**Kick-off: six-axis robot arm with wind-tunnel probe**

A rental firm that hires robots out to wind tunnels and test halls wants a floor-standing six-axis industrial robot arm. It is delivered with a streamlined probe to hold in the air stream. Between those jobs the same arms go out for ordinary handling work. They will be moved every few weeks, driven by people new to them, jogged into their end stops and repaired on site by one or two fitters. We plan 400 a year.

What it must do:

- Carry 130 kg at the flange, with the wrist centre reaching 3,100 mm from the base axis.
- Cover the full circle round its base, with no dead sector.
- Reach these axis speeds, from base to flange: 95, 95, 90, 162, 164 and 229 degrees a second.
- Return to a taught point within ±0.3 mm.
- Hold the probe's tip at least 1.2 m ahead of the flange, and survive air at 40 m/s from any side. The probe must come off so that other tools can go on.
- Weigh no more than 1,400 kg, probe included, so that the firm's trucks can handle it.

What it must fit:

- The firm's floor plates, which have eight M24 threads on a 940 mm circle, at 20 and 38 degrees to each side of one diameter, at both ends.
- Tools made to ISO 9409-1-160-6-M10.
- Fork trucks with tines 150 mm wide and 60 mm thick.
- The existing control cabinet, on a 400 V three-phase supply of 7.3 kW. It drives six servo axes through one motor cable, and reads all six positions over one serial data cable. Both cables end in M40 circular plugs.

The works cost should stay near €40,000 without the cabinet. Processes and suppliers are open.

**Design reasoning**

**Holding 130 kg out at three metres**

The worst case is the arm stretched out level. I put the shoulder 350 mm ahead of the base axis and 750 mm up, the elbow 1,250 mm further on and the wrist centre 1,500 mm beyond that. Reach is then 350 + 1,250 + 1,501 = 3,101 mm; the extra 1 mm comes from a 55 mm offset at the elbow.

I estimate 85 kg for the wrist, 164 kg for the arm with its motors and 223 kg for the link arm. The payload alone asks 130 × 9.81 × 1.73 = 2,206 N m of the elbow, and with the arm's own weight it is about 3,740. The shoulder sees about 10,080 N m.

A motor for that shoulder torque would be far larger than any other in the arm, and lifting at 95°/s would take some 17 kW from a supply of 7.3. So a balancer takes most of it. A coil spring loses: to rise from 23 to 32 kN over a 215 mm stroke, it would have to be squeezed some 550 mm before the stroke begins. A hydropneumatic cylinder does the same with gas. A 63 mm piston on a 32 mm rod has 2,313 mm², so 100 bar gives 23 kN. As the gas is squeezed the pull rises to an estimated 32 kN, and with an effective lever of 183 mm that is about 5,900 N m. A2 keeps about 4,180 N m against its rated 4,400. Once the gas has cooled, 2 litres squeezed by 0.5 give only 23.1 × 2 / 1.5 = 30.8 kN, and A2 must hold some 4,440, which is too much.

One type of main motor, of 26 N m and 3,300 rpm, then serves A1, A2 and A3:

- A1 has a ratio of 185: 3,700 N m rated, and 3,300 rpm gives 107°/s. It carries no weight, only inertia. With about 3,000 kg m² at full stretch, its 9,000 N m peak reaches 95°/s in about 0.6 s.
- A2 and A3 have a ratio of 201, which gives 98°/s. Both have the same reducer, good for 4,400 N m with this motor. The next size down would spare the elbow some 15 kg, but it is rated at 3,700 N m, and A3 is asked for 3,740.

The reducers are bought cycloidal units with their own angular-contact bearing pairs, so only A5, which is held on both sides, needs a further bearing. Planetary gears cost less, but I expect more play from them after a season of hard stops.

I considered driving the elbow from the shoulder through a parallel rod. That would take some 85 kg off the elbow, but such a linkage passes its dead centre within half a turn, and I want 274° at A3. The elbow therefore has its own drive.

The link arm stands on one side only, so the forearm can swing past it. The price is twist: the payload alone gives 1,275 N × 0.26 m = 332 N m. A closed box section suits that. At 380 mm from the shoulder it is 287 × 172 mm with 12 mm walls, and 10,000 N m bends it to about 13 MPa. Stiffness rules there, not strength.

Base, column and link arm are ductile iron. Ahead of the elbow, each kilogram at the wrist costs A3 15 N m, so the arm housing, extension, wrist housing, fork and tilting body are aluminium A356. All are sand castings. At 400 a year patterns pay, dies of this size would not, and welded boxes would need long jigging to hold the same curved, cored shapes.

**Turning past a full circle**

A fixed stop costs the width of pin and buffers, so it cannot allow 360°. I let a pin under the column push a 140 mm lever, which swings 36° to either side before it meets a buffer on a cast post. A1 then has ±185°. At the drive's peak the pin pushes with 9,000 / 0.2325 = 39 kN. Its 32 mm shank, 37 mm from the push, bends to about 450 MPa. Lever and pin are therefore quenched and tempered 42CrMo4.

The cables take the same turn. Motor and data cables plug into a box on the base, loop round the pedestal inside a steel ring guard, and rise through the column's disc to a second box. There a board reads six resolvers and answers on the one serial line. A conduit carries the rest through the link arm to the elbow.

**A wrist with no cable in it**

Wrist motors mounted at the wrist would be simple. Three of 8.6 kg at 1.5 m would add 380 N m to the elbow, and their cables would limit A4. I put them behind the elbow, where they give back about 90 N m, and send the power forward through three concentric shafts. That spares A2 the same 380 + 90 = 470 N m, and it has only about 220 left at best. A4 turns ±350°.

The inner shaft is 17 mm thick and about 1.5 m long, and turns at motor speed. Held only at its ends it would whirl at about 900 rpm. Two acetal bushes cut the longest span to 520 mm, which lifts that to about 7,600 rpm. The shafts are located at the wrist. Their rear bearing slides in its seat, because over 1.2 m and 40 K the aluminium grows 0.5 mm more than the steel.

The A3 pinion has to cross this bundle, and that explains the 55 mm offset: its 50 mm hub passes 7 mm above the outer shaft. A3's reducer sits sunk into the arm's side, and the floor under it clears the same shaft by 11 mm.

One type of 9.5 N m motor serves all three wrist axes:

- A4: belt 24 to 32 teeth, then 89 to 1; 950 N m and 167°/s.
- A5: the same belt ratio, a mitre pair, spur gears 32 to 64, then 41 to 1; 850 N m and 181°/s.
- A6: straight coupling, mitre pairs, spur gears, then 41 to 1; 600 N m and 241°/s.

The payload at the flange face, 230 mm from the wrist centre, asks A4 and A5 for 293 N m, plus the hand's own weight. The reducers come last in each train, so play in the gears ahead is divided by 41 at A5 and A6.

**Built to be hired out**

The eight anchors sit in pockets in the base's skirt, within its 1,006 mm diameter. At full stretch the floor joint sees about 12 kN m, or 8.8 kN on the worst anchor, with the arm pointing between the anchor groups. Two steel pockets, 168 × 88 mm inside, take the truck's tines from behind.

The probe is a 36 × 3 mm aluminium tube in two formed ABS shells, on a foot with six M10 screws. Broadside at 40 m/s I expect 326 N at 0.58 m, which puts about 73 MPa on the foot's 29.8 mm spigot.

Assembly goes upward: A1 reducer on the base, column, A2 drive, link arm, arm with its A3 drive, then tube, shafts and wrist, then wrist motors, belts and balancer, and last the probe. The column's screws are reached through the well that the A1 motor then fills. Each wrist motor comes off from behind with four screws, and two of them slide to tension their belts. One fitter can lift its 8.6 kg; a main motor of 29 kg takes two, and a propped arm, as its brake goes too. The main reducers, 56 to 99 kg, need a hoist.

**Against the memo**

- Reach: met, 3,101 mm. Payload at that reach: narrowly missed, since at full stretch A3 is asked for about 3,740 N m but A2, with cooled gas, for 4,440, against 4,400 rated for each. The balancer needs a higher charge, and its pull must be measured. Even with warm gas A2 has only about 220 to spare, so a load centred more than 220 / 1,275 = 0.17 m ahead of the flange needs a shorter reach.
- Full circle: 370° as drawn; that a stronger A1 stop leaves 360° is to be checked.
- Speeds: motor speed and ratio allow them on all six axes. With the full load at full stretch A2 would need about 6.9 kW and A3 5.9, before losses, from 6 kW motors and a 7.3 kW supply. There the speeds are missed, and I want both axes held to 40% of them; how much faster they can lift is to be tested. The firm has still to say whether that will do; if not, motors and supply must grow.
- ±0.3 mm: to be tested.
- Probe: the tip is 1,355 mm ahead of the flange, met. Strength in a steady wind is worked out, 73 MPa against some 240 at yield, but the glued socket is to be tested, and shaking by eddies worked out. The probe can't come off as drawn: its glued shells and root rib overhang four of the six screws, so both must be cut back there. There is no way for sensor leads through the foot, so they run outside.
- Mass: 1,274 kg estimated, to be weighed.
- Floor plates (eight 26 mm holes on 940 mm, at 20 and 38°), tool flange (six M10 on 160 mm) and two M40 plugs: met.
- Tines: they fit, with a restriction: they go in from behind only. The conduit hangs about 80 mm ahead of the outer pocket, and a driver new to the arm could push on into it. A 10 mm plate welded across that pocket's front end therefore stops the tines. The lift itself is to be tested.
- 7.3 kW: missed when the full load is lifted at full stretch. With a sixth lost in the gears, A2 alone takes about 8.3 kW, and A2 and A3 together about 15.4. There the cabinet has still to be set to hold both to 40% of their speed, which takes 15.4 × 0.4 = 6.2 kW; the rest is to be tested.
- €40,000: not costed; quotes must settle it before release. Sand castings, two motor sizes, bought reducers, formed probe shells and parts used two or three times over serve it.

Three weak spots remain. The buffers are meant for a jog into the stops, not a run at full speed; after one of those, stops are renewed. Even in a jog, A1's drive can put some 41 kN on a 36 mm buffer, which sits slightly nearer the lever's pivot than the pin does, and 40 MPa crushes polyurethane: it needs a larger buffer or a torque limit. At A1 it brings 4.1 kJ, over 160 kN on a 25 mm buffer, and the arm could break through. A safe halt from full speed is therefore missed. A1's buffers, lever, pin and posts have still to be worked out for that energy, and the stops of the other axes for theirs, which may cost A1 some of its spare 10°. The model that follows doesn't have such stops yet, and they must be in it before release. If the balancer loses its gas, A2's brake holds the arm alone. A brake of 45 N m would hold 45 × 201 = 9,045 N m before friction, less than the 10,080 at full stretch, so the main motors have 60 N m, which holds 60 × 201 = 12,060. The arm must still be propped before anyone opens the balancer. Gas can also go while the arm works, and how far a moving arm drops before the brake stops it is to be tested. Only 12,060 − 10,080 = 1,980 N m is left to slow it, so it would fall a long way, and A2 needs a stronger brake. That the cabinet's 6 A brake output can release all six brakes is to be checked. And the base's skirt is thick enough to hide a shrinkage hole, so I have the first castings cut open.

design.py (build123d, millimetres) builds the pieces and their assembly, and ends with product, the parts list, where each made piece names the folder of its shop programs. Its other words: bodies: what moves as one, the first standing still; joins: how the copies of a body hold; joints: a tree, each at 0 in the pose drawn; stops: copies that meet at the end of a range; loops: pins that close a linkage; couples: gears, screws, belts and cables; followers: pushed along until they touch; cables: drawn only; order: each copy with the way it comes from, and how far; show: about six seconds of the product at work; stands: false if it is held, hung or bolted down; mounted: what a wall, door or bench holds; pushed: stays until it is moved on; in_place: wound, tied or threaded where it sits; yearly: how many are made in a year; spec: the ratings, loads, sizes and flows of such a product; drives: what moves each axis; tools: tool points with their payload. Part 1 of 3:

FILE: design.py
"""Six-axis industrial robot arm, 130 kg at 3100 mm, with a wind-tunnel probe on its flange.

Each link is drawn with x ahead, y up and z across, toward the link arm's side.
"""
import math
from bisect import bisect
from functools import cache
from itertools import accumulate
from typing import NamedTuple

from build123d import *


def polar(r, angle, centre=(0, 0)):
    return centre[0] + r * math.cos(math.radians(angle)), centre[1] + r * math.sin(math.radians(angle))


def ring_of(d, count, start=0, centre=(0, 0)):
    return [polar(d / 2, start + 360 * k / count, centre) for k in range(count)]


def corners(x, y):
    return [(x, y), (-x, y), (-x, -y), (x, -y)]


class Holes(NamedTuple):
    """Like holes along a plane's normal, from start to end. Threaded ones are tapped as far as tap."""
    plane: Plane
    spots: list
    d: float
    start: float
    end: float
    tap: float | None = None
    fine: float = 0
    reamed: bool = False

    @property
    def pitch(self):
        return self.fine or {3: 0.5, 4: 0.7, 5: 0.8, 6: 1, 8: 1.25, 10: 1.5, 12: 1.75, 16: 2}[self.d]


class Motor(NamedTuple):
    """A servomotor behind its flange face at z = 0. Stack, brake and resolver are distances behind that face."""
    square: float
    length: float
    pilot: float
    circle: float
    hole: float
    flange: float
    shaft: tuple
    tap: int
    key: tuple
    rotor: float
    bearing: tuple
    stack: tuple
    brake: tuple
    resolver: tuple
    seal: tuple = ()

    @property
    def spots(self):
        return ring_of(self.circle, 4, 45)

    @property
    def centre_tap(self):  # DIN 332
        return Holes(ACROSS, [(0, 0)], self.tap, self.shaft[1], self.shaft[1] - 3 * self.tap, self.shaft[1] - 2.25 * self.tap)

    @property
    def sockets(self):
        return [(self.square / 2 + 20, y, 48 - self.length) for y in (self.square / 6, -self.square / 6)]


class Reducer(NamedTuple):
    """A cycloidal reducer about z, seated at z = 0, from its back to its output face at rise."""
    ratio: int
    body: float
    bore: float
    back: float
    rise: float
    flange: tuple
    case_spots: list
    carrier: float
    carrier_spots: list
    race: float


class Key(NamedTuple):
    width: float
    height: float
    length: float
    sunk: float


# Planes whose normals are a link's z, x, -x and y
ACROSS, AHEAD, ASTERN, UPRIGHT = Plane.XY, Plane.YZ, Plane((0, 0, 0), (0, 1, 0), (-1, 0, 0)), Plane.ZX
draft = math.tan(math.radians(1.5))
play, pilot_play, grip = 0.04, 0.1, 0.012  # on the diameter: of pins, of spigots in their pilots, and of bearing seats

shoulder = (350, 750)
link_length, elbow_offset, arm_length, flange_reach = 1250, 55, 1500, 230
elbow = (0, elbow_offset)
box_bearing, link_angle, arm_dip, hand_angle = 192, 146, 1, 91
a1_limit, a2_limits, a3_limits, a4_limit, a5_limit, a6_limit = 185, (0, 146), (-119, 155), 350, 125, 350
overrun = 2  # degrees from a software limit to its buffer

# Motors and reducers, bought as units
main_motor = Motor(192, 310, 180, 215, 13.5, 16, (32, 58), 12, Key(10, 8, 45, 5), 100, (35, 72, 17), (55, 165), (222, 262), (270, 294), (35, 52, 7))
wrist_motor = Motor(126, 185, 110, 130, 9, 11, (24, 50), 8, Key(8, 7, 36, 4), 72, (25, 52, 15), (32, 92), (124, 152), (157, 175))
a1_gear = Reducer(185, 353, 322, -50, 110, (395, 0, 30), ring_of(374, 16, 11.25), 290, [polar(122, q + a) for q in range(0, 360, 90) for a in (-21, -7, 7, 21)], 24)
a2_gear = Reducer(201, 284, 260, -50, 75, (325, 0, 30), ring_of(304, 16, 11.25), 240, ring_of(190, 12, 15), 20)
a3_gear = a2_gear
a4_gear = Reducer(89, 188, 178, -40, 47, (228, 0, 30), ring_of(208, 12, 15), 168, [polar(73, q + a) for q in (0, 180) for a in (-45, -17, 17, 45)], 9)
a5_gear = Reducer(41, 138, 128, -16, 50, (170, -11, 0), ring_of(154, 12, 15), 116, ring_of(88, 10), 10)
a6_gear = Reducer(41, 138, 128, -52, 17, (180, 0, 12), ring_of(160, 12, 15), 116, ring_of(80, 8, 22.5), 10)
a4_cover, a4_seal, end_cap = (10, 3), (59.9, 80, 8), (40, 7)  # they keep the wrist's grease in
lip_grip = 1  # on the diameter, of the input seals' lips
pinion_hub, pinion_web, eccentric_size, eccentric_zs = 50, 12, (14, 20), (-10, 10, -30)
o_ring_cord, o_ring_groove, face_ring_d = 3, (2.4, 4), 115
grommet_d, grommet_thick, conduit_d, lug_thick, lug_reach, nipple_length = 60, 10, 30, 1.2, 24, 20
small_key, gear_key = Key(5, 5, 18, 3), Key(6, 6, 22, 3.5)  # DIN 6885 A

# Base, with +x toward its connector box
skirt_r, skirt_top, tray_top, tray_under, base_seat = 503, 86, 82, 60, 160
guard_r, guard_wall, guard_top, guard_gap = 438, 2, 274, 34  # the gap is in degrees
rim_d, rim_wall, rim_z = 26, 2, 262
rim_r = guard_r + guard_wall + 0.2 + rim_d / 2
upstand_x, upstand_width, upstand_top = (400, 448), 244, 240
anchor_seat, anchor_pocket = 44, 50
anchor_holes = Holes(ACROSS, [polar(470, q + a) for q in (0, 180) for a in (-38, -20, 20, 38)], 26, anchor_seat, 0)
tray_drains = Holes(ACROSS, ring_of(720, 4, 45), 20, tray_top, tray_under)
base_taps = Holes(ACROSS, a1_gear.case_spots, 12, base_seat, base_seat - 30, base_seat - 24)
sump_drain = Holes(ACROSS, [(0, 0)], 16, 80, 100, 100, fine=1.5)
guard_arc = 180 - guard_gap / 2  # each half comes off sideways, for the cable loop and the stop
guard_seam = 0.2  # degrees
guard_screw_z, guard_screw_angles = 99, [180 + side * guard_arc / 2 + a for side in (-1, 1) for a in (-60, 0, 60)]
drain_port = Holes(AHEAD.rotated((0, 0, 240)), [(0, 15)], 16, skirt_r, 440, 440, fine=1.5)
base_earth_tap = Holes(ACROSS, [(295, -130)], 8, tray_top, tray_top - 17, tray_top - 14)
guard_taps = [Holes(AHEAD.rotated((0, 0, a)), [(0, guard_screw_z)], 8, guard_r, guard_r - 24, guard_r - 24) for a in guard_screw_angles]
BASE_PAD = Plane((445.5, 0, 165), (0, 1, 0), (1, 0, draft))
harness_bores = Holes(BASE_PAD, [(-27, 0), (27, 0)], 40, 0, -46)

# Trailing stop of A1: a pin under the column swings a lever, and presses it on the buffer of either cast post
stop_pin_r, stop_pin_d, lever_x, lever_width, lever_length, lever_thick = 320, 36, 421, 24, 140, 15
arm_buffer, wrist_buffer = (36, 25, 8), (16, 8, 4)  # diameter, height, stud
pin_at_stop = Vector(*polar(stop_pin_r, a1_limit - 180 + overrun)) - Vector(lever_x, 0)
lever_swing = math.degrees(math.atan2(pin_at_stop.Y, -pin_at_stop.X) + math.asin((stop_pin_d + lever_width) / 2 / pin_at_stop.length))
lever_tap = Holes(ACROSS, [(lever_x, 0)], 12, upstand_top, upstand_top - 26, upstand_top - 20)
post_size, post_top, buffer_reach, buffer_z = (50, 44), 270, 100, 249
POSTS = {side: Pos(lever_x, 0) * Rot(0, 0, -side * lever_swing) * Pos(-buffer_reach, side * (lever_width / 2 + arm_buffer[1] + post_size[1] / 2)) for side in (1, -1)}
a1_buffer_taps = [Holes(Plane(at * Plane((0, -side * post_size[1] / 2, buffer_z), (1, 0, 0), (0, -side, draft)).location), [(0, 0)], 8, 0, -19, -15) for side, at in POSTS.items()]

# Junction boxes, on the base and on the column
box_size, box_wall, box_floor, box_window, lid_thick, gasket_thick = (220, 140, 100), 5, 8, (100, 50), 5, 1
box_holes = Holes(ACROSS, corners(88, 22), 9, box_floor, 0)
lid_taps = Holes(ACROSS, corners(97, 57), 6, box_size[2], box_size[2] - 18, box_size[2] - 14)
standoff_taps = Holes(ACROSS, corners(70, 33), 3, box_floor, 0, 0)
insert_taps = Holes(ACROSS, [(-58, 0), (58, 0)], 4, box_floor, 0, 0)
socket_taps = Holes(ACROSS, harness_bores.spots, 32, lid_thick, 0, 0, fine=1.5)
board_size, standoff_height = (150, 76, 1.6), 45
base_box_taps = Holes(BASE_PAD, box_holes.spots, 8, 0, -19, -15)

# Column: side outlines from the front foot to the rear foot, and the stations (z, blend, inset) that sweep one into the other
column_wall, head_r, disc_r, disc_under = 16, 255, 455, 285
column_middle = [(385, 296), (392, 400), (445, 492), *[polar(head_r, a, shoulder) for a in (-40, -10, 20, 50, 80, 105, 128)], (30, 838), (-130, 765), (-270, 725), (-328, 685), (-343, 610), (-343, 460), (-343, 296)]
column_flank = [(270, 296), (290, 410), (375, 505), *[polar(head_r - 17, a, shoulder) for a in (-48, -12, 20, 50, 80, 108, 138)], (50, 776), (-100, 696), (-230, 670), (-292, 645), (-312, 585), (-315, 450), (-315, 296)]
column_sweep = [(97, 0.03, 16), (93, 0.03, 6), (80, 0.02, 1), (45, 0.01, 0), (0, 0, 0), (-60, 0.12, 0), (-120, 0.42, 0), (-170, 0.76, 0), (-200, 0.96, 1), (-218, 1, 8), (-226, 1, 18), (-228, 1, 27)]
saddle_middle = [(330, 299), (325, 380), (280, 470), (180, 540), (60, 590), (-80, 635), (-205, 655), (-282, 622), (-310, 540), (-312, 420), (-312, 299)]
saddle_flank = [(255, 299), (245, 365), (200, 440), (120, 495), (20, 535), (-90, 580), (-200, 612), (-274, 590), (-300, 520), (-302, 420), (-302, 299)]
saddle_sweep = [(20, 0, 0), (70, 0.06, 0), (120, 0.35, 0), (160, 0.72, 0), (186, 0.96, 1), (202, 1, 8), (210, 1, 18), (212, 1, 27)]
motor_opening = [(528, 760), (475, 885), (345, 940), (220, 880), (145, 755), (130, 650), (200, 600), (330, 588), (470, 632)]
tower_centre, tower_size, tower_z = (-335, 592), (130, 194), (-190, 224)
tower_floor, tower_throat = tower_z[0] + column_wall, (-298, 624)
well_d, motor_seat_d, a1_motor_y, a2_seat, a2_motor_z = 290, 274, 303, 100, 20
a1_face = base_seat + a1_gear.rise
pivot, pin_seat, lever_r = (-335, 640), 245, 190  # counterbalance
COLUMN_PAD = Plane((-350, 410, -35), (0, 0, 1), (-1, 0, 0))
pocket_size, pocket_wall, pocket_centre, bracket_thick, tine_stop_thick = (490, 100, 180), 6, (30, 560), 15, 10
bracket_spots, bracket_z = [(-60, -92), (60, -92)], (-245, 365)
column_bolts = Holes(UPRIGHT, a1_gear.carrier_spots, 17.5, a1_face, a1_motor_y)
a1_motor_taps = Holes(UPRIGHT, main_motor.spots, 12, a1_motor_y, a1_motor_y - 26, a1_motor_y - 21)
a2_case_taps = Holes(ACROSS.shift_origin(shoulder), a2_gear.case_spots, 12, a2_seat, a2_seat - 30, a2_seat - 24)
a2_motor_taps = Holes(ACROSS.shift_origin(shoulder), main_motor.spots, 12, a2_motor_z, a2_motor_z + 21, a2_motor_z + 17)
a2_drain_tap = Holes(ACROSS.shift_origin(shoulder), [(0, -120)], 16, a2_motor_z, a2_seat + a2_gear.back - 2, a2_seat + a2_gear.back - 2, fine=1.5)
bracket_taps = [Holes(ACROSS.shift_origin(pocket_centre), bracket_spots, 16, z, z - math.copysign(28, z), z - math.copysign(24, z)) for z in bracket_z]
column_box_taps = Holes(COLUMN_PAD, box_holes.spots, 8, 0, -18, -14)
pivot_bore = Holes(ACROSS, [pivot], 40, pin_seat, pin_seat - 75, reamed=True)
drift_hole = Holes(ACROSS, [pivot], 16, tower_z[0], tower_z[0] + 20)
disc_holes = Holes(UPRIGHT, corners(310, 240), 6.6, disc_under, disc_under + 30)  # for clamping, and too small for a finger
riser_hole = Holes(UPRIGHT, [(-60, -235)], grommet_d, disc_under, disc_under + 24)
riser_ways = [(-12, 22), (14, 12)]  # (offset, diameter)
vent_angle = 31.5
a1_vent_tap = Holes(UPRIGHT, [polar(126, vent_angle)], 16, a1_motor_y, a1_motor_y - 25, a1_motor_y - 16, fine=1.5)
a1_vent_way = Holes(Plane(UPRIGHT.location * Rot(0, 0, vent_angle) * Pos(main_motor.pilot / 2, 0, a1_face + 7) * Rot(0, 81, 0)), [(0, 0)], 8, -1, 36)
stop_pin_bore = Holes(UPRIGHT, [(0, stop_pin_r)], 32, disc_under, disc_under + 46, reamed=True)
column_coupler_tap = Holes(ACROSS, [(30, 355)], 32, saddle_sweep[-1][0], 192, 192, fine=1.5)

# Link arm, from A2 at its origin to A3
link_wall, link_parting, link_face, link_floor, link_rim = 12, 200, 170, 205, 335
link_seat = a2_seat + a2_gear.rise
link_rows = [(x, y0, y1, 178, top, (4, 5), link_parting) for x, y0, y1, top in [
    (-150, -250, 130, 322), (80, -260, 122, 330), (200, -272, 85, 342), (380, -242, 45, 350),
    (630, -192, 38, 345), (950, -155, 85, 330), (1200, -150, 146, 315), (1400, -150, 150, 310)]]
link_ends = dict(start=180, end=150)
link_hubs = [((0, 0), a2_gear, 140), ((link_length, 0), a3_gear, 140)]
lever = polar(lever_r, math.degrees(math.atan2(pivot[1] - shoulder[1], pivot[0] - shoulder[0])) - 90)  # dead centre with the link upright
block_size, block_spots, a2_stop_r, a3_stop_r, a3_stop_lead = (60, 50, 38), [(-17, 0), (17, 0)], 212, 195, 18
STOP_BLOCKS = [Pos(a2_stop_r, 0), Pos(link_length, 0) * Rot(0, 0, 180 - a3_stop_lead) * Pos(a3_stop_r, 0)]
link_bolts = [Holes(ACROSS.shift_origin(at), gear.carrier_spots, 17.5, link_seat, link_floor) for at, gear, _ in link_hubs]
link_plug_taps = Holes(ACROSS, [at for at, _, _ in link_hubs], 16, link_floor, link_seat, link_seat, fine=1.5)
block_taps = [Holes(Plane(at), block_spots, 12, link_face, link_face + 24, link_face + 19) for at in STOP_BLOCKS]
block_holes = Holes(ACROSS, block_spots, 13.5, -block_size[2], 0)
block_sinks = Holes(ACROSS, block_spots, 20, -block_size[2], -24)
block_buffer_taps = [Holes(UPRIGHT, [(-block_size[2] / 2, 0)], 8, s * block_size[1] / 2, s * 6, s * 11) for s in (1, -1)]
lever_bore = Holes(ACROSS, [lever], 40, pin_seat, 176, reamed=True)
core_vents = Holes(ACROSS, [(260, -110), (820, -70)], 6.6, 352, 176)
link_earth_tap = Holes(ACROSS, [(0, -45)], 8, link_floor, link_floor - 18, link_floor - 14)
conduit_z = 262

# Arm housing, extension and wrist housing, on the axis of the wrist shafts
arm_wall, arm_rear, arm_front, arm_side, extension_front, housing_front = 11, -250, 558, 128, 958, 1085
arm_rows = [(arm_rear - 5, -236, 240, -107, 107, 6, 0), (-130, -205, 226, -118, 118, 5, 0), (0, -175, 210, -122, 122, 4, 0), (170, -148, 175, -124, 124, 3, 0),
            (380, -130, 136, -125, 125, 2.2, 0), (arm_front + 9, -126, 126, -126, 126, 2, 0)]
rear_rim, rear_mouth, bulkhead, shaft_way = 22, (424, 156), (-122, -102), 110
plate_size, plate_corner, motor_pitch = (468, 206, 20), 60, 159.7
motor_ys = (motor_pitch, -motor_pitch, 0)  # A4, A5, A6
motor_face = plate_size[2] - arm_rear
plate_taps = Holes(ASTERN, corners(80, 90) + corners(172, 86), 8, -arm_rear, -arm_rear - 20, -arm_rear - 17)
plate_dowel_bores = Holes(ASTERN, [(20, 91), (-50, -91)], 8, -arm_rear, -arm_rear - 15, reamed=True)
plate_holes = Holes(ACROSS, plate_taps.spots, 9, plate_size[2], 0)
plate_dowel_holes = Holes(ACROSS, plate_dowel_bores.spots, 8.2, plate_size[2], 0)
plate_pilots = [wrist_motor.pilot + room for room in (3.2, 3.2, 0)]  # the belt motors slide on the waists of their screws, to set the tension
wrist_motor_taps = Holes(ACROSS, [(y + u, v) for y in motor_ys for u, v in wrist_motor.spots], 8, plate_size[2], 0, 0)
a3_seat = link_seat - a3_gear.rise
a3_floor, a3_seal = a3_seat + a3_gear.back - 2, (pinion_hub, 72, 8)
a3_case_taps = Holes(ACROSS.shift_origin(elbow), a3_gear.case_spots, 12, a3_seat, a3_seat - 30, a3_seat - 24)
a3_motor_taps = Holes(ACROSS.shift_origin(elbow), main_motor.spots, 12, -arm_side, 25 - arm_side, 21 - arm_side)
a3_drain_tap = Holes(UPRIGHT.shift_origin((0, 0, a3_floor + 6)).offset(elbow_offset), [(0, 0)], 16, 166, 138.5, 150, fine=1.5)  # lowest with the arm swung over backward
arm_coupler_tap = Holes(ACROSS, [(430, 78)], 32, arm_side, 60, arm_side - 18, fine=1.5)
splitter_tap = Holes(ACROSS, [(-205, 0)], 32, -arm_side, -92, 18 - arm_side, fine=1.5)
tube_pilot, tube_flange, tube_circle = 200, 22, 160
arm_front_taps = Holes(AHEAD, ring_of(tube_circle, 8), 12, arm_front, arm_front - 28, arm_front - 28)
extension_holes = Holes(ACROSS, arm_front_taps.spots, 13.5, arm_front, arm_front + tube_flange)
driver_holes = Holes(ACROSS, arm_front_taps.spots, 22, extension_front, extension_front - 32)
extension_taps = Holes(ACROSS, ring_of(tube_circle, 8, 22.5), 12, extension_front, extension_front - 26, extension_front - 26)
housing_holes = Holes(ACROSS, extension_taps.spots, 13.5, extension_front, extension_front + tube_flange)
housing_taps = Holes(ACROSS, a4_gear.case_spots, 8, housing_front, housing_front - 22, housing_front - 18)

# Wrist, about its centre
fork_rear, crotch, fork_gap, cheek_floor, cheek_face = -372, -190, 95, 110, 135
fork_rows = [(fork_rear - 4, -107, 107, -105, 105, 2, 0), (-335, -105, 105, -139, 139, 2.7, 0), (-290, -102, 102, -154, 154, 3.8, 0), (-220, -100, 100, -160, 160, 6, 0),
             (-120, -102, 102, -160, 160, 8, 0), (-20, -110, 110, -160, 160, 8, 0), (111, -111, 111, -160, 160, 8, 0)]
a4_face = housing_front + a4_gear.rise - arm_length
module, backlash, pinion_teeth, wheel_teeth, idler_teeth, gear_z = 2.5, 0.1, 32, 64, (56, 48), (132, 146)
idler_x = [-module * (wheel_teeth + n) / 2 for n in idler_teeth]
cross_x = [x - module * (n + pinion_teeth) / 2 for x, n in zip(idler_x, idler_teeth)]
bevel_module, bevel_teeth, bevel_face, bevel_back, bevel_hub = 4, 18, 13, 42, 52
cartridge_d, cartridge_flange, cartridge_spots, cartridge_bearings, cartridge_floor = 80, (108, 9), ring_of(94, 4, 45), (48, 99), 24
cheek_pockets = [[((0, 0), 172), ((idler, 0), module * (n + 2) + 7), ((cross, 0), 112)] for idler, cross, n in zip(idler_x, cross_x, idler_teeth)]
cover_r, cover_tail_r, cover_roof, cover_top, cover_screw_z = 102, 68, 151, 157, 147
cover_hollows = cheek_pockets[0][:2] + [((x, 0), 94) for x in cross_x]
cover_spots = [p for k, p in enumerate(ring_of(188, 12)) if k != 6] + [(x, s * y) for x, y in [(-175, 79), (-235, 65), (-305, 43)] for s in (1, -1)]
cover_holes = Holes(ACROSS, cover_spots, 6.6, cover_screw_z, cheek_face)
cover_sinks = Holes(ACROSS, cover_spots, 11, cover_top + 4, cover_screw_z)
cover_plug_tap = Holes(ACROSS, [(-130, 0)], 16, cover_top + 7, cover_roof, cover_roof, fine=1.5)
fork_bolts = Holes(AHEAD, a4_gear.carrier_spots, 11, a4_face, crotch)
a5_case_taps = Holes(ACROSS, a5_gear.case_spots, 8, -cheek_floor, -fork_gap, -fork_gap)
cover_taps = [Holes(ACROSS, cover_spots, 6, s * cheek_face, s * (cheek_face - 19), s * (cheek_face - 15)) for s in (-1, 1)]
cartridge_seats = [(cross_x[0], -1), (cross_x[1], 1), (0, 1)]
cartridge_taps = [Holes(ACROSS.shift_origin((x, 0)), cartridge_spots, 6, s * cheek_floor, s * (cheek_floor - 16), s * (cheek_floor - 13)) for x, s in cartridge_seats]
idler_bores = [Holes(ACROSS, [(x, 0)], 25, s * cheek_floor, s * fork_gap, reamed=True) for x, s in zip(idler_x, (-1, 1))]
wrist_buffer_taps = Holes(AHEAD, [(85, 0), (-85, 0)], 4, crotch, crotch - 11, crotch - 8)
hand_side, hand_nose, a5_face = 90, 187, a5_gear.rise - cheek_floor
hand_rows = [(-88, -88, 88, -90, 90, 6, 0), (20, -89, 89, -90, 90, 6, 0), (70, -91, 91, -90, 90, 4, 0), (130, -93, 93, -92, 92, 2.2, 0), (hand_nose + 4, -94, 94, -93, 93, 2, 0)]
hand_taps = Holes(ACROSS, a5_gear.carrier_spots, 10, a5_face, -bevel_back, -bevel_back)
nose_taps = Holes(AHEAD, a6_gear.case_spots, 8, hand_nose, hand_nose - 20, hand_nose - 16)
a6_face, flange_screw_z = hand_nose + a6_gear.rise, 213
tool_taps = Holes(ACROSS, ring_of(160, 6, 30), 10, flange_reach, 212, 212)  # ISO 9409-1-160-6-M10
tool_pin_bore = Holes(ACROSS, [(80, 0)], 10, flange_reach, 212, reamed=True)
flange_holes = Holes(ACROSS, a6_gear.carrier_spots, 11, flange_screw_z, a6_face)
flange_sinks = Holes(ACROSS, a6_gear.carrier_spots, 17, flange_reach - 6, flange_screw_z)

# Ball bearings (bore, outside, width), and the three concentric shafts (seat, bore, rear end, front end)
b6003, b6006, b6009, b6205, b61810, b61916 = (17, 35, 10), (30, 55, 13), (45, 75, 16), (25, 52, 15), (50, 65, 7), (80, 110, 16)
a4_shaft = (45, 36, -156, housing_front - 20)
a5_shaft = (30, 21, -190, arm_length + cross_x[0] - 32)
a6_shaft = (17, 0, -219, arm_length + cross_x[1] + bevel_hub + b6003[2])
seat_lengths = {a4_shaft: (44, 40), a5_shaft: (32, 92), a6_shaft: (28, 42)}
key_stations = {a4_shaft: (-143, a4_shaft[3] - 16), a5_shaft: (-176, a5_shaft[3] - 26), a6_shaft: (-206, a6_shaft[3] - 23)}
rear_bearing_x = -130
rear_bearing_seat = (b6009[1] + 0.02, rear_bearing_x - 2, rear_bearing_x + b6009[2] + 2)  # H7: the outer ring slides as the arm warms
bush_length, bush_stations = 20, {a4_shaft: (), a5_shaft: (470,), a6_shaft: (280, 790)}
bush_grooves = {shaft: [(shaft[0] + 0.3, z - 0.1, z + bush_length + 0.1) for z in zs] for shaft, zs in bush_stations.items()}
belt_pitch, belt_width, belt_land, motor_pulley_teeth, shaft_pulley_teeth, belt_planes = 8, 20, 0.686, 24, 32, (209, 235)  # HTD 8M
groove_d, groove_depth = 6, 3.4

# Probe, from the flange outward: (station, half chord, half thickness, nose radius)
foot_top, fairing_wall, fairing_seam, spar_d, spar_wall = 250, 3, 0.16, 36, 3
fairing_rows = [(foot_top, 155, 46, 14), (foot_top + 20, 155, 46, 14), (990, 86, 32, 11), (1010, 86, 32, 11), (1555, 81, 29, 11), (1575, 81, 29, 11)]
foot_holes = Holes(ACROSS, tool_taps.spots, 11, foot_top - 11, flange_reach)
foot_sinks = Holes(ACROSS, tool_taps.spots, 17, foot_top, foot_top - 11)
foot_pin_bore = Holes(ACROSS, tool_pin_bore.spots, 10, foot_top, flange_reach, reamed=True)


# Features. Each adds to, or cuts from, the part that is being built.

def turned(outline, plane=ACROSS, mode=Mode.ADD):
    """Revolves corners (r, z), or (r, z, fillet), about the plane's normal."""
    with BuildSketch(Plane(plane.origin, plane.x_dir, -plane.y_dir)) as half:
        Polygon(*[p[:2] for p in outline], align=None)
        for r, z, radius in (p for p in outline if len(p) == 3):
            fillet(half.vertices().sort_by_distance((r, z))[0], radius)
    revolve(half.sketch, Axis(plane.origin, plane.z_dir), mode=mode)


def rod(d, start, end, spots=((0, 0),), plane=ACROSS, mode=Mode.ADD):
    with Locations(*[plane.location * Pos(x, y, (start + end) / 2) for x, y in spots]):
        Cylinder(d / 2, abs(end - start), mode=mode)


def bore(d, start, end, spots=((0, 0),), plane=ACROSS):
    rod(d, start, end, spots, plane, Mode.SUBTRACT)


def drill(*groups):
    cutters = []
    for h in groups:
        mouth, r = h.start + math.copysign(0.5, h.start - h.end), h.d / 2
        side = [(r, h.end)] if h.tap in (None, h.end) else [(r, h.tap), (r - h.pitch / 2, h.tap), (r - h.pitch / 2, h.end)]
        with BuildPart(mode=Mode.PRIVATE) as hole:
            turned([(0, mouth), (r, mouth), *side, (0, h.end)])
        cutters += [h.plane.location * Pos(*at) * hole.part for at in h.spots]
    add(cutters, mode=Mode.SUBTRACT)


def pad(size, radius, levels, plane=ACROSS, mode=Mode.ADD):
    """A rounded rectangle carried through levels (z, inset)."""
    faces = []
    for z, inset in levels:
        with BuildSketch(plane.offset(z)) as rim:
            RectangleRounded(size[0] - 2 * inset, size[1] - 2 * inset, radius - inset)
        faces += rim.sketch.faces()
    loft(faces, ruled=True, mode=mode)


def stepped(outer, inner=(), lead=0.5):
    """The outline of a turned piece from its steps (diameter, from, to), with a lead-in chamfer on each outside corner."""
    inner = inner or [(0, outer[0][1], outer[-1][2])]
    points = [Vector(d / 2, z) for d, *ends in outer for z in ends] + [Vector(d / 2, z) for d, *ends in inner for z in ends][::-1]
    outline = []
    for before, p, after in zip(points[-1:] + points, points, points[1:] + points[:1]):
        c = min(lead, 0.4 * (p - before).length, 0.4 * (after - p).length)
        broken = p.X > 0 and (p - before).cross(after - p).Z > 0
        outline += [p + (q - p).normalized() * c for q in (before, after)] if broken else [p]
    return [(round(p.X, 3), round(p.Y, 3)) for p in outline]


def seat(d, mouth, floor, plane=ACROSS):
    """A pilot bore with its lead-in."""
    lead = math.copysign(0.5, floor - mouth)
    turned([(0, mouth - lead), (d / 2 + 1, mouth - lead), (d / 2, mouth + lead), (d / 2, floor), (0, floor)], plane, Mode.SUBTRACT)


def key_on(d, z, key, mode=Mode.ADD):
    """A parallel key, or its seat, on the +x side of a shaft."""
    with BuildSketch(Plane.YZ.offset(d / 2 - key.sunk)) as slot:
        with Locations((0, z)):
            SlotOverall(key.length, key.width, rotation=90)
    extrude(slot.sketch, key.height, mode=mode)


def keyway_top(d, key):
    return d / 2 + key.height - key.sunk + 0.3


def keyway(d, start, end, key):
    with Locations((keyway_top(d, key) / 2, 0, (start + end) / 2)):
        Box(keyway_top(d, key), key.width, abs(end - start), mode=Mode.SUBTRACT)


def hexagon(flats, start, end, mode=Mode.SUBTRACT):
    with BuildSketch(Plane.XY.offset(start)) as flat:
        RegularPolygon(flats / 2, 6, major_radius=False)
    extrude(flat.sketch, end - start, mode=mode)


def between(start, end, plane=AHEAD):
    """Faces the part off to the room between two stations."""
    with Locations(plane.offset((start + end) / 2)):
        Box(2000, 2000, end - start, mode=Mode.INTERSECT)


def lug(size, root, top, at):
    with BuildPart(mode=Mode.PRIVATE) as post:
        with BuildSketch(Plane(at).offset(root)):
            RectangleRounded(*size, 11)
        extrude(amount=top - root, taper=1.5)
        chamfer(post.edges().group_by(Axis.Z)[-1], 3)
    add(post.part)


def lug_places(centre, radius, angles):
    """The two lugs that a stop block's buffers meet, just past each end of its swing."""
    return [Pos(*centre) * Rot(0, 0, angle + side * overrun) * Pos(radius, side * (block_size[1] / 2 + arm_buffer[1] + 19)) for angle, side in zip(angles, (-1, 1))]


lug_size, lug_root, lug_top = (50, 42), 70, link_face - 4
A2_LUGS, A3_LUGS = lug_places(shoulder, a2_stop_r, a2_limits), lug_places(elbow, a3_stop_r, [180 - a3_stop_lead + a for a in a3_limits])
a2_rib_size, a2_rib_top, a2_rib_turn = (30, 100), 160, 36  # behind each A2 lug
A2_RIBS = [at * Rot(0, 0, side * a2_rib_turn) * Pos(0, side * (a2_rib_size[1] / 2 - 8)) for at, side in zip(A2_LUGS, (-1, 1))]
A3_WEB, a3_web_size = Pos(A3_LUGS[0].position.X, elbow_offset), (56, 164)  # joins the backs of the A3 lugs
A2_PAD, a2_pad_size, a2_pad_floor = Plane(A2_LUGS[1] * Pos(-35, 0)), (100, 90), 62  # a thicker wall from the rear lug to the reducer's ring


def stop_lugs(places):
    for at in places:
        lug(lug_size, lug_root, lug_top, at)


# Sculpted bodies

def section(x, y0, y1, z0, z1, above, below, mid, slope):
    """The outline across x: y0 to y1 wide at height mid, z0 to z1 high, with draft from mid. above and below: 2 is an ellipse, 6 nearly square."""
    y, half, edges = (y0 + y1) / 2, (y1 - y0) / 2, []
    for high, power in zip((z1 - mid, z0 - mid), (above, below)):
        lean = min(slope * abs(high), 0.6 * half)
        turns = [k * math.pi / 400 for k in range(401)]
        rise = [abs(math.sin(t)) ** (2 / power) if 0 < k < 400 else 0 for k, t in enumerate(turns)]
        fine = [Vector(x, y + (half - lean * r) * math.copysign(abs(math.cos(t)) ** (2 / power), math.cos(t)), mid + high * r) for t, r in zip(turns, rise)]
        run = [0, *accumulate((b - a).length for a, b in zip(fine, fine[1:]))]
        spots = [(bisect(run, s := run[-1] * k / 18) - 1, s) for k in range(1, 18)]
        points = [fine[0], *(fine[i] + (fine[i + 1] - fine[i]) * ((s - run[i]) / (run[i + 1] - run[i])) for i, s in spots), fine[-1]]
        ways = [Vector(0, -lean, way * high).normalized() * (run[-1] / 18) for way in (1, -1)]
        edges.append(Edge.make_spline(points, ways, parameters=list(range(19)), scale=False))
    return Wire(edges)


def barrel(row, depth):
    """Rows that close an end as a barrel about z."""
    x, y0, y1, z0, z1, n, mid = row
    y, rows = (y0 + y1) / 2, []
    for f in (0.12, 0.2, 0.3, 0.4, 0.5, 0.6, 0.7, 0.8, 0.87, 0.93, 0.97, 0.99, 1):
        fz = 1 - (1 - f) ** 4 * 0.2
        rows.append((x + depth * (1 - math.sqrt(1 - f * f)), y + (y0 - y) * f, y + (y1 - y) * f, mid + (z0 - mid) * fz, mid + (z1 - mid) * fz, n, mid))
    return rows


def even(flat, layers=0):
    """Rows at even steps, or so many layers that thin toward the ends, on curves that pass through the given rows and never overshoot them."""
    steps = [math.hypot(b[0] - a[0], max(abs(v - u) for u, v in zip(a[1:5], b[1:5]))) for a, b in zip(flat, flat[1:])]
    rates = [[(v - u) / h for u, v in zip(a, b)] for a, b, h in zip(flat, flat[1:], steps)]
    slopes = [rates[0], *([2 * p * q / (p + q) if p * q > 0 else 0 for p, q in zip(a, b)] for a, b in zip(rates, rates[1:])), rates[-1]]
    out, count = [], layers or min(max(round(sum(steps) / 15), 20), 40)
    for i in range(count):
        s, k = sum(steps) * math.sin(i * math.pi / 2 / (count - 1)) ** 2 if layers else i * sum(steps) / (count - 1), 0
        while k < len(steps) - 1 and s > steps[k]:
            s, k = s - steps[k], k + 1
        t, h = s / steps[k], steps[k]
        out.append([(1 + 2 * t) * (1 - t) ** 2 * a + t * (1 - t) ** 2 * h * p + t * t * (3 - 2 * t) * b + t * t * (t - 1) * h * q for a, b, p, q in zip(flat[k], flat[k + 1], slopes[k], slopes[k + 1])])
    return out


def body(rows, wall=0, start=0, end=0):
    """A smooth solid along x through rows (x, y0, y1, z0, z1, n, mid), or with wall the room in it. start and end are the depths of barrel ends."""
    if wall:
        near = [(rows[max(k - 1, 0)], rows[min(k + 1, len(rows) - 1)]) for k in range(len(rows))]
        rows = [(r[0], *(r[i] + wall * math.hypot(1, (b[i] - a[i]) / (b[0] - a[0])) * (1 if i % 2 else -1) for i in range(1, 5)), *r[5:]) for r, (a, b) in zip(rows, near)]
    if start:
        rows = barrel((rows[0][0] + wall, *rows[0][1:]), start - wall) + rows[1:]
    if end:
        rows = rows[:-1] + barrel((rows[-1][0] - wall, *rows[-1][1:]), wall - end)[::-1]
    rows = even([(*r[:5], *(r[5] if isinstance(r[5], tuple) else (r[5], r[5])), r[6]) for r in rows])
    near = [(rows[max(k - 1, 0)], rows[min(k + 1, len(rows) - 1)]) for k in range(len(rows))]
    steep = [min(math.hypot(1, max(abs(b[1] - a[1]), abs(b[2] - a[2])) / (b[0] - a[0])), 4) for a, b in near]
    return Solid.make_loft([section(*r, draft * s) for r, s in zip(rows, steep)], ruled=wall > 0)


def swept(middle, flank, stations, layers, wall=0):
    """A smooth solid along z whose side outline blends from middle to flank, or with wall the room in it."""
    first, last = stations[0][0], stations[-1][0]
    squeeze = 1 - 2 * wall / abs(last - first)
    spacing = [0, *accumulate(math.dist(a, b) for a, b in zip(middle, middle[1:]))]
    wires = []
    for z, blend, inset in even(stations, layers):
        level = (first + last) / 2 + (z - (first + last) / 2) * squeeze
        points = [Vector(*a, level) * (1 - blend) + Vector(*b, level) * blend for a, b in zip(middle, flank)]
        runs = [(b - a).normalized() for a, b in zip(points, points[1:])]
        ways = [Vector(0, 1), *[(a + b).normalized() for a, b in zip(runs, runs[1:])], Vector(0, -1)]
        points = [p + Vector(-w.Y, w.X) * (inset * (0.5 if wall else 1) + abs(z) * draft + 1.1 * wall) for p, w in zip(points, ways)]
        for foot in (0, -1):
            points[foot] += Vector(0, 0.75 * wall)
        wires.append(Wire([Edge.make_spline(points, parameters=[s / spacing[-1] for s in spacing]), Edge.make_line(points[-1], points[0])]))
    return Solid.make_loft(wires)


# Base

@cache
def base_skin():
    with BuildPart() as skin:
        turned([(0, 0), (skirt_r, 0), (skirt_r - 1, 34, 14), (460, skirt_top, 12), (guard_r - 0.2, skirt_top), (guard_r - 0.8, 112, 3), (guard_r - 20, 112, 3), (guard_r - 22, tray_top, 8),
                (216, tray_top, 16), (208, base_seat), (170, base_seat), (166, sump_drain.end, 6), (0, sump_drain.end)])
        for side in (1, -1):  # the flat name panels in the skirt
            rims = [Wire.make_polygon([(x, side * (y - back), z) for x, y in [(-215, 504), (-115, 470), (115, 470), (215, 504)]]) for z, back in [(26, 0), (90, 5)]]
            add(Solid.make_loft(rims, ruled=True), mode=Mode.SUBTRACT)
        pad((upstand_x[1] - upstand_x[0], upstand_width), 12, [(70, 0), (upstand_top, (upstand_top - 70) * draft)], ACROSS.shift_origin((sum(upstand_x) / 2, 0)))
        for at in POSTS.values():
            lug([size + 2 * draft * (buffer_z - 70) for size in post_size], 70, post_top, at)
    return skin.part


@cache
def base_room():
    with BuildPart() as room:
        turned([(0, -30), (446, -30), (440, tray_under, 12), (190, tray_under, 10), (170, sump_drain.start, 10), (0, sump_drain.start)])
        with Locations((0, 0, 55)), PolarLocations(320, 8, 22.5):
            Box(290, 16, 80, mode=Mode.SUBTRACT)  # ribs
    return room.part


def make_base():
    with BuildPart() as base:
        add(base_skin())
        add(base_room(), mode=Mode.SUBTRACT)
        seat(a1_gear.body, base_seat, base_seat + a1_gear.back - 2)
        bore(anchor_pocket, anchor_seat, skirt_top + 1, anchor_holes.spots)
        drill(anchor_holes, tray_drains, base_taps, sump_drain, drain_port, base_earth_tap, *guard_taps, harness_bores, base_box_taps, lever_tap, *a1_buffer_taps)
    return base.part


def make_ring_guard():
    with BuildPart() as guard:
        with BuildSketch(Plane.XZ.rotated((0, 0, (guard_gap + guard_seam) / 2))):
            with Locations((guard_r, skirt_top)):
                Rectangle(guard_wall, guard_top - skirt_top, align=Align.MIN)
        revolve(axis=Axis.Z, revolution_arc=guard_arc - guard_seam)
        for taps in guard_taps[:3]:
            bore(9, guard_r - 2, guard_r + 4, taps.spots, taps.plane)
    return guard.part


def make_guard_rim():
    with BuildPart() as rim:
        with BuildSketch(Plane.XZ):
            with Locations((rim_r, 0)):
                Circle(rim_d / 2)
                Circle(rim_d / 2 - rim_wall, mode=Mode.SUBTRACT)
        revolve(axis=Axis.Z, revolution_arc=180 - guard_seam)
    return rim.part


lever_hole = Holes(ACROSS, [(0, 0)], 16, lever_thick, 0)


def make_trailing_stop():
    with BuildPart() as stop:
        with BuildSketch() as outline:
            SlotCenterPoint((-lever_length / 2, 0), (0, 0), lever_width)
            Circle(16)
            fillet([v for v in outline.vertices() if -16 < v.X < -5], 10)
        extrude(amount=lever_thick)
        drill(lever_hole)
    return stop.part


stop_pin_steps = [(stop_pin_d, upstand_top - disc_under, 0), (stop_pin_bore.d + 0.08, 0, 42)]
stop_pin_outline = stepped(stop_pin_steps)


def make_turned(outline):
    with BuildPart() as piece:
        turned(outline)
    return piece.part


def make_stop_pin():
    return make_turned(stop_pin_outline)


def box_casting(stock=0):
    top = box_size[2] + stock
    with BuildPart() as box:
        pad(box_size[:2], 16, [(0, -1), (top, top * draft - 1)])
        with BuildSketch(Plane.XY.offset(box_floor)) as floor:
            Rectangle(box_size[0] - 4 * box_wall + 2, box_size[1] - 4 * box_wall + 2)
            with Locations(*lid_taps.spots):
                Circle(11, mode=Mode.SUBTRACT)
            fillet(floor.vertices(), 4)
        extrude(amount=top, taper=-1.2, mode=Mode.SUBTRACT)
        pad(box_window, 8, [(0, 0), (box_floor, -0.3)], mode=Mode.SUBTRACT)
    return box.part


def make_junction_box():
    with BuildPart() as box:
        add(box_casting())
        drill(box_holes, lid_taps, standoff_taps, insert_taps)
    return box.part


def make_box_lid():
    with BuildPart() as lid:
        with BuildSketch():
            RectangleRounded(box_size[0] - 2, box_size[1] - 2, 14)
        extrude(amount=lid_thick)
        bore(6.6, 0, lid_thick, lid_taps.spots)
    return lid.part


def make_box_gasket():
    with BuildPart() as gasket:
        with BuildSketch(mode=Mode.PRIVATE) as window:
            Rectangle(box_size[0] - 4 * box_wall, box_size[1] - 4 * box_wall)
            with Locations(*lid_taps.spots):
                Circle(9, mode=Mode.SUBTRACT)
        with BuildSketch():
            RectangleRounded(box_size[0] - 4, box_size[1] - 4, 13)
            add(window.sketch, mode=Mode.SUBTRACT)
        extrude(amount=gasket_thick)
        bore(6.6, 0, gasket_thick, lid_taps.spots)
    return gasket.part


def make_connector_plate():
    with BuildPart() as plate:
        add(make_box_lid())
        drill(socket_taps)
    return plate.part


def make_resolver_board():
    with BuildPart() as board:
        Box(*board_size, align=(Align.CENTER, Align.CENTER, Align.MIN))
        bore(3.2, 0, board_size[2], standoff_taps.spots)
    return board.part


# Column

def tower(wall):
    with BuildPart(mode=Mode.PRIVATE) as post:
        for plane, length in [(-ACROSS, -tower_z[0] - wall), (ACROSS, tower_z[1] - wall)]:
            with BuildSketch(plane.shift_origin((*tower_centre, 0))):
                RectangleRounded(tower_size[0] - 2 * wall, tower_size[1] - 2 * wall, 36 - wall)
            extrude(amount=length, taper=1.4)
        if not wall:
            fillet(post.faces().filter_by(Plane.XY).edges(), 11)
    add(post.part)


@cache
def column_skin():
    with BuildPart() as skin:
        add(swept(column_middle, column_flank, column_sweep, 34))
        add(swept(saddle_middle, saddle_flank, saddle_sweep, 18))
        turned([(0, a1_face - 5), (162, a1_face - 5), (172, disc_under), (disc_r - 3, disc_under), (disc_r, disc_under + 3), (disc_r, 298), (disc_r - 5, 303), (250, 322), (0, 322)], UPRIGHT)
        tower(0)
        pad((228, 148), 20, [(-40, -4), (0, 0)], COLUMN_PAD)
        turned([(0, 90), (176, 90), (172, a2_seat), (0, a2_seat)], a2_case_taps.plane)
        turned([(0, 170), (44, 170), (41, pin_seat), (0, pin_seat)], ACROSS.shift_origin(pivot))
        stop_lugs(A2_LUGS)
        for at in A2_RIBS:
            lug(a2_rib_size, lug_root, a2_rib_top, at)
        for u, v in bracket_spots:  # bosses and outriggers for the fork pockets
            at = ACROSS.shift_origin((pocket_centre[0] + u, pocket_centre[1] + v))
            turned([(0, -200), (38, -200), (31, bracket_z[0]), (0, bracket_z[0])], at)
            turned([(0, 170), (36, 170), (28, bracket_z[1]), (0, bracket_z[1])], at)
    return skin.part


@cache
def column_room():
    with BuildPart() as room:
        add(swept(column_middle, column_flank, column_sweep, 38, column_wall))
        add(swept(saddle_middle, saddle_flank, saddle_sweep, 18, column_wall))
        tower(column_wall)
        turned([(0, tower_floor), (25, tower_floor, 5), (28, -90), (0, -90)], ACROSS.shift_origin(tower_throat))  # leaves no feather edge where the two rooms meet
        pad(a2_pad_size, 24, [(a2_pad_floor, 8), (a2_seat, 0)], A2_PAD, Mode.SUBTRACT)
        rod(well_d, a1_motor_y + 2, 1000, plane=UPRIGHT)
        with BuildSketch(Plane.XY.offset(-240)):
            with BuildLine():
                Spline(*motor_opening, periodic=True)
            make_face()
        extrude(amount=60)
        pad(box_window, 8, [(-70, -4), (10, -4)], COLUMN_PAD)
        turned([(0, a2_motor_z - 2), (150, a2_motor_z - 2), (170, 50), (172, 120), (0, 120)], a2_case_taps.plane, Mode.SUBTRACT)
        bore(80, pivot_bore.end + 1, pin_seat, [pivot])
        bore(72, disc_under, stop_pin_bore.end - 1, stop_pin_bore.spots, UPRIGHT)
    return room.part


def make_column():
    with BuildPart() as column:
        add(column_skin())
        add(column_room(), mode=Mode.SUBTRACT)
        seat(a1_gear.carrier, a1_face - 5, a1_face, UPRIGHT)
        bore(main_motor.pilot, a1_face, a1_motor_y, plane=UPRIGHT)
        bore(motor_seat_d, a1_motor_y, a1_motor_y + 10, plane=UPRIGHT)
        seat(a2_gear.body, a2_seat, a2_seat + a2_gear.back - 2, a2_case_taps.plane)
        bore(main_motor.pilot, a2_seat, a2_motor_z, [shoulder])
        bore(motor_seat_d, a2_motor_z, a2_motor_z - 10, [shoulder])
        drill(column_bolts, a1_motor_taps, a2_case_taps, a2_motor_taps, *bracket_taps, column_box_taps, pivot_bore, drift_hole,
              disc_holes, riser_hole, stop_pin_bore, column_coupler_tap, a1_vent_tap, a1_vent_way, a2_drain_tap)
    return column.part


def make_fork_pocket():
    length, height, width = pocket_size
    with BuildPart() as pocket:
        with BuildSketch(Plane.YZ):
            RectangleRounded(height, width, 2 * pocket_wall)
            RectangleRounded(height - 2 * pocket_wall, width - 2 * pocket_wall, pocket_wall, mode=Mode.SUBTRACT)
        extrude(amount=length / 2, both=True)
    return pocket.part


def make_tine_stop():
    with BuildPart() as stop:
        with BuildSketch(Plane.YZ):
            RectangleRounded(*pocket_size[1:], 2 * pocket_wall)
        extrude(amount=tine_stop_thick)
    return stop.part


def make_pocket_bracket():
    with BuildPart() as bracket:
        with BuildSketch() as outline:
            Polygon((-200, 34), (-200, -60), (-95, -122), (95, -122), (200, -60), (200, 34), align=None)
            fillet(outline.vertices(), 15)
        extrude(amount=bracket_thick)
        bore(18, 0, bracket_thick, bracket_spots)
    return bracket.part


eye_width, eye_bore, collar = 40, 40, 10
balancer_pin_steps = [(pivot_bore.d + 0.05, -60, 0), (52, 0, collar - 0.2), (eye_bore - play, collar - 0.2, collar + eye_width + 7)]
balancer_pin_outline = stepped(balancer_pin_steps, lead=1)
balancer_pin_groove = (37.5, collar + eye_width + 0.2, collar + eye_width + 2.05)  # DIN 471


def groove(d, start, end):
    turned([(d / 2, start), (d, start), (d, end), (d / 2, end)], mode=Mode.SUBTRACT)


def make_counterbalance_pin():
    with BuildPart() as pin:
        turned(balancer_pin_outline)
        groove(*balancer_pin_groove)
    return pin.part


# Link arm

@cache
def link_skin():
    with BuildPart() as skin:
        add(body(link_rows, **link_ends))
        for at, _, r in link_hubs:
            turned([(0, link_face), (r - 1, link_face), (r, link_parting), (r - 4, link_rim, 8), (0, link_rim)], ACROSS.shift_origin(at))
        lobe = Plane(Pos(*lever) * Rot(0, 0, math.degrees(math.atan2(lever[1], lever[0]))) * Pos(-30, 0))
        pad((170, 110), 54, [(180, 5), (185, 0.5), (link_parting, 0), (pin_seat - 6, 1.2), (pin_seat, 7)], lobe)
        for at in STOP_BLOCKS:
            pad(block_size[:2], 6, [(link_face, -2), (link_face + 20, -5)], Plane(at))
    return skin.part


@cache
def link_room():
    with BuildPart() as room:
        add(body(link_rows, link_wall, **link_ends))
        between(-105, link_length - 60)
        for at in STOP_BLOCKS:
            pad(block_size[:2], 8, [(link_face, -2), (link_face + 32, 0)], Plane(at), Mode.SUBTRACT)
        for (at, _, r), inward in zip(link_hubs, (1, -1)):
            bore(2 * r - 16, link_face, 360, [at])
            turned([(0, link_floor + 2), (r - 26, link_floor + 2, 3), (r - 22, 370), (0, 370)], ACROSS.shift_origin(at))
            rod(grommet_d, at[0] + inward * 80, at[0] + inward * 170, [(0, conduit_z)], AHEAD)  # cable window
    return room.part


def make_link_arm():
    with BuildPart() as link:
        add(link_skin())
        add(link_room(), mode=Mode.SUBTRACT)
        for at, gear, r in link_hubs:
            seat(gear.carrier, link_face, link_seat, ACROSS.shift_origin(at))
            bore(2 * r - 60, link_floor, link_floor + 5, [at])
        drill(*link_bolts, link_plug_taps, *block_taps, lever_bore, core_vents, link_earth_tap)
    return link.part


def make_stop_block():
    with BuildPart() as block:
        Box(*block_size, align=(Align.CENTER, Align.CENTER, Align.MAX))
        drill(block_holes, block_sinks, *block_buffer_taps)
    return block.part


# Arm

@cache
def arm_skin():
    with BuildPart() as skin:
        add(body(arm_rows))
        turned([(0, -70), (140, -70), (167, 0), (164, a3_seat + 1), (0, a3_seat + 1)], a3_case_taps.plane)
        pad((204, 204), 26, [(-arm_side, 0), (-60, -10)], a3_case_taps.plane)
        stop_lugs(A3_LUGS)
        lug(a3_web_size, lug_root, lug_top, A3_WEB)
        turned([(0, 50), (34, 50), (28, arm_side), (0, arm_side)], ACROSS.shift_origin(arm_coupler_tap.spots[0]))
        turned([(0, -95), (38, -95), (34, -arm_side), (0, -arm_side)], ACROSS.shift_origin(splitter_tap.spots[0]))
    return skin.part


@cache
def arm_room():
    with BuildPart() as room:
        add(body(arm_rows, arm_wall))
        between(arm_rear + rear_rim, arm_front_taps.end)
        bore(600, *bulkhead, plane=AHEAD)
        bore(100, rear_bearing_x - 2, bulkhead[1], plane=AHEAD)
        rod(76, bulkhead[0] - 5, bulkhead[1] + 5, [(130, -40), (-115, 0)], AHEAD)
        turned([(0, a3_floor - 14), (150, a3_floor - 14, 12), (176, 90), (176, 140), (0, 140)], a3_case_taps.plane, Mode.SUBTRACT)
        pad((196, 196), 26, [(-140, 0), (32 - arm_side, 0)], a3_case_taps.plane, Mode.SUBTRACT)
        pad(rear_mouth, 50, [(arm_rear - 20, 0), (arm_rear + rear_rim + 1, 0)], AHEAD)
        rod(shaft_way, arm_front - 40, arm_front + 20, plane=AHEAD)
    return room.part


def make_arm_housing():
    with BuildPart() as arm:
        add(arm_skin())
        between(arm_rear, arm_front + 4)
        add(arm_room(), mode=Mode.SUBTRACT)
        seat(tube_pilot, arm_front + 4, arm_front, AHEAD)
        bore(80, rear_bearing_x - 60, rear_bearing_x - 2, plane=AHEAD)  # lets the rear bearing in under A3's reducer
        seat(*rear_bearing_seat, AHEAD)
        bore(66, rear_bearing_x, bulkhead[1], plane=AHEAD)
        bore(a3_gear.flange[0] + 4, a3_seat, arm_side + 2, [elbow])
        seat(a3_gear.body, a3_seat, a3_floor, a3_case_taps.plane)
        seat(a3_seal[1], a3_floor, a3_floor - 9, a3_case_taps.plane)
        bore(pinion_hub + 6, a3_floor, a3_floor - 15, [elbow])
        seat(main_motor.pilot, -arm_side, 33 - arm_side, a3_case_taps.plane)
        drill(plate_taps, plate_dowel_bores, a3_case_taps, a3_motor_taps, arm_coupler_tap, splitter_tap, arm_front_taps, a3_drain_tap)
        core_d, end = a3_drain_tap.d - a3_drain_tap.pitch, a3_drain_tap.end
        turned([(0, end), (core_d / 2, end), (0, end - 0.3 * core_d)], a3_drain_tap.plane, Mode.SUBTRACT)  # the drill's point, in the pilot's floor
    return arm.part


def make_motor_plate():
    with BuildPart() as plate:
        with BuildSketch():
            RectangleRounded(*plate_size[:2], plate_corner)
        extrude(amount=plate_size[2])
        for y, pilot in zip(motor_ys, plate_pilots):
            seat(pilot, plate_size[2], 0, ACROSS.shift_origin((y, 0)))
        drill(plate_holes, plate_dowel_holes, wrist_motor_taps)
    return plate.part


def tube_foot(z, r):
    """The rear end of an arm tube, from its inner flange round its spigot to its skin."""
    spigot = (tube_pilot - pilot_play) / 2
    return [(92, z + tube_flange), (shaft_way / 2, z + tube_flange), (shaft_way / 2, z), (spigot - 0.5, z), (spigot, z + 0.5), (spigot, z + 4.5), (r - 1, z + 4.5), (r, z + 5.5)]

extension_outline = [*tube_foot(arm_front, 126), (121, extension_front + 3), (120, extension_front + 4), (tube_pilot / 2 + 0.5, extension_front + 4), (tube_pilot / 2, extension_front + 3.5),
                     (tube_pilot / 2, extension_front), (shaft_way / 2, extension_front), (shaft_way / 2, extension_taps.end), (110, extension_taps.end, 10),
                     (115, arm_front + tube_flange + 2, 10), (92, arm_front + tube_flange + 2)]
housing_outline = [*tube_foot(extension_front, 121)[1:], (118, housing_front - 2), (116, housing_front), (a4_gear.body / 2 + 0.5, housing_front), (a4_gear.body / 2, housing_front - 0.5),
                   (a4_gear.body / 2, extension_front + tube_flange)]


def make_arm_extension():
    with BuildPart() as extension:
        turned(extension_outline)
        drill(extension_holes, driver_holes, extension_taps)
    return extension.part


def make_wrist_housing():
    with BuildPart() as housing:
        turned(housing_outline)
        drill(housing_holes, housing_taps)
    return housing.part


def drive_shaft(shaft):
    d, hollow, rear, front = shaft
    a, b, r = rear + seat_lengths[shaft][0], front - seat_lengths[shaft][1], (d + grip) / 2
    with BuildPart() as piece:
        turned([(hollow / 2, rear), (r, rear), (r, a), (d / 2 + 0.5, a), (d / 2 + 0.5, b), (r, b), (r, front), (hollow / 2, front)])
        for z in key_stations[shaft]:
            key_on(d, z, small_key, Mode.SUBTRACT)
        for cut in bush_grooves[shaft]:
            groove(*cut)
    return piece.part


def make_a4_shaft():
    return drive_shaft(a4_shaft)


def make_a5_shaft():
    return drive_shaft(a5_shaft)


def make_a6_shaft():
    return drive_shaft(a6_shaft)


steady_outlines = [stepped([(outer[1] - 0.4, 0, bush_length)], [(inner[0] + 0.32, 0, bush_length)], 0.5) for inner, outer in [(a5_shaft, a4_shaft), (a6_shaft, a5_shaft)]]


def make_outer_steady_bush():
    return make_turned(steady_outlines[0])


def make_inner_steady_bush():
    return make_turned(steady_outlines[1])


class Pulley(NamedTuple):
    """A toothed pulley; z runs astern from the elbow."""
    teeth: int
    plane: float
    bore: float
    key: Key
    set_screw: Holes
    outline: list


def pulley_d(teeth):
    return round(teeth * belt_pitch / math.pi - 2 * belt_land, 2)


def rim_of(teeth, plane):
    return pulley_d(teeth), plane - belt_width / 2 - 1, plane + belt_width / 2 + 1


def set_screw_tap(z, hub, shaft):
    return Holes(UPRIGHT, [(z, 0)], 5, hub / 2, shaft / 2 - 1, shaft / 2 - 1)


def motor_pulley(plane):
    rim, d, end = rim_of(motor_pulley_teeth, plane), wrist_motor.shaft[0], motor_face - 6
    return Pulley(motor_pulley_teeth, plane, d, wrist_motor.key, set_screw_tap(end - 8, 42, d), stepped([rim, (68, rim[2], rim[2] + 2), (42, rim[2] + 2, end)], [(d, rim[1], end)]))


a4_rim, a5_rim = [rim_of(shaft_pulley_teeth, plane) for plane in belt_planes]
hub_bearing_z = 212
a4_motor_pulley, a5_motor_pulley = [motor_pulley(plane) for plane in belt_planes]
a4_shaft_pulley = Pulley(shaft_pulley_teeth, belt_planes[0], 45, small_key, set_screw_tap(144, 64, 45),
                         stepped([(54, -rear_bearing_x, 134), (64, 134, a4_rim[1] - 2), (88, a4_rim[1] - 2, a4_rim[1]), a4_rim],
                                 [(45, -rear_bearing_x, 157), (54, 157, hub_bearing_z - 4), (60, hub_bearing_z - 4, hub_bearing_z), (b61810[1] - grip, hub_bearing_z, a4_rim[2])]))
a5_shaft_pulley = Pulley(shaft_pulley_teeth, belt_planes[1], 30, small_key, set_screw_tap(180, 48, 30),
                         stepped([(48, 160, hub_bearing_z - 2), (b61810[0] + grip, hub_bearing_z - 2, hub_bearing_z + b61810[2]), (54, hub_bearing_z + b61810[2], a5_rim[1] - 2), (88, a5_rim[1] - 2, a5_rim[1]), a5_rim],
                                 [(30, 160, 191), (44, 191, a5_rim[2])]))


def groove_circle(teeth):
    return pulley_d(teeth) - 2 * groove_depth + groove_d


def pulley(p):
    with BuildPart() as piece:
        turned(p.outline)
        bore(groove_d, *rim_of(p.teeth, p.plane)[1:], ring_of(groove_circle(p.teeth), p.teeth))
        keyway(p.bore, 100, motor_face, p.key)
        drill(p.set_screw)
    return piece.part


def make_a4_motor_pulley():
    return pulley(a4_motor_pulley)


def make_a5_motor_pulley():
    return pulley(a5_motor_pulley)


def make_a4_shaft_pulley():
    return pulley(a4_shaft_pulley)


def make_a5_shaft_pulley():
    return pulley(a5_shaft_pulley)


# Wrist

front_bearing_x, neck_mouth = cross_x[1] + bevel_hub, 96
web_pad_d, web_pad_top = 108, crotch + 9  # carries the shaft bearing's boss over the recess for the bevel gear


@cache
def fork_skin():
    with BuildPart() as skin:
        add(body(fork_rows, end=fork_rows[-1][0]))
    return skin.part


@cache
def fork_slot():
    with BuildPart() as slot:
        with BuildSketch(Plane.XZ):
            with Locations((crotch + 200, 0)):
                RectangleRounded(400, 2 * fork_gap, 16)
        extrude(amount=130, both=True)
        turned([(0, crotch - 5), (web_pad_d / 2 + 5, crotch - 5), (web_pad_d / 2 - 9, web_pad_top, 6), (29.5, web_pad_top, 3), (27, crotch + 24, 6), (0, crotch + 24)], AHEAD, Mode.SUBTRACT)
    return slot.part


@cache
def fork_room():
    with BuildPart() as room:
        pad((166, 176), 62, [(a4_face + 18, 8), (a4_face + 40, 0), (crotch - 22, 0), (crotch - 16, 6)], AHEAD)
        for x, side in cartridge_seats[:2]:
            bore(106, side * 54, side * 100, [(x, 0)])
        bore(26, a4_face, crotch, fork_bolts.spots, AHEAD)  # pillars, so that the screws clamp solid metal
        rod(neck_mouth, fork_rear - 20, a4_face + 30, plane=AHEAD)
        rod(84, crotch - 20, front_bearing_x - 7, plane=AHEAD)
    return room.part


def make_wrist_fork():
    with BuildPart() as fork:
        add(fork_skin())
        between(fork_rear, 120)
        between(-cheek_face, cheek_face, ACROSS)
        add([fork_slot(), fork_room()], mode=Mode.SUBTRACT)
        seat(a4_gear.carrier, fork_rear, a4_face, AHEAD)
        bore(b6003[1] - grip, crotch - 20, front_bearing_x + b6003[2], plane=AHEAD)
        bore(28, front_bearing_x, front_bearing_x + b6003[2] + 1, plane=AHEAD)
        for pockets, side in zip(cheek_pockets, (-1, 1)):
            for at, d in pockets:
                bore(d, side * cheek_floor, side * cheek_face, [at])
        seat(a5_gear.body, -cheek_floor, -fork_gap)
        for x, side in cartridge_seats:
            seat(cartridge_d, side * cheek_floor, side * cartridge_floor, ACROSS.shift_origin((x, 0)))
        drill(fork_bolts, a5_case_taps, *cover_taps, *cartridge_taps, *idler_bores, wrist_buffer_taps)
    return fork.part
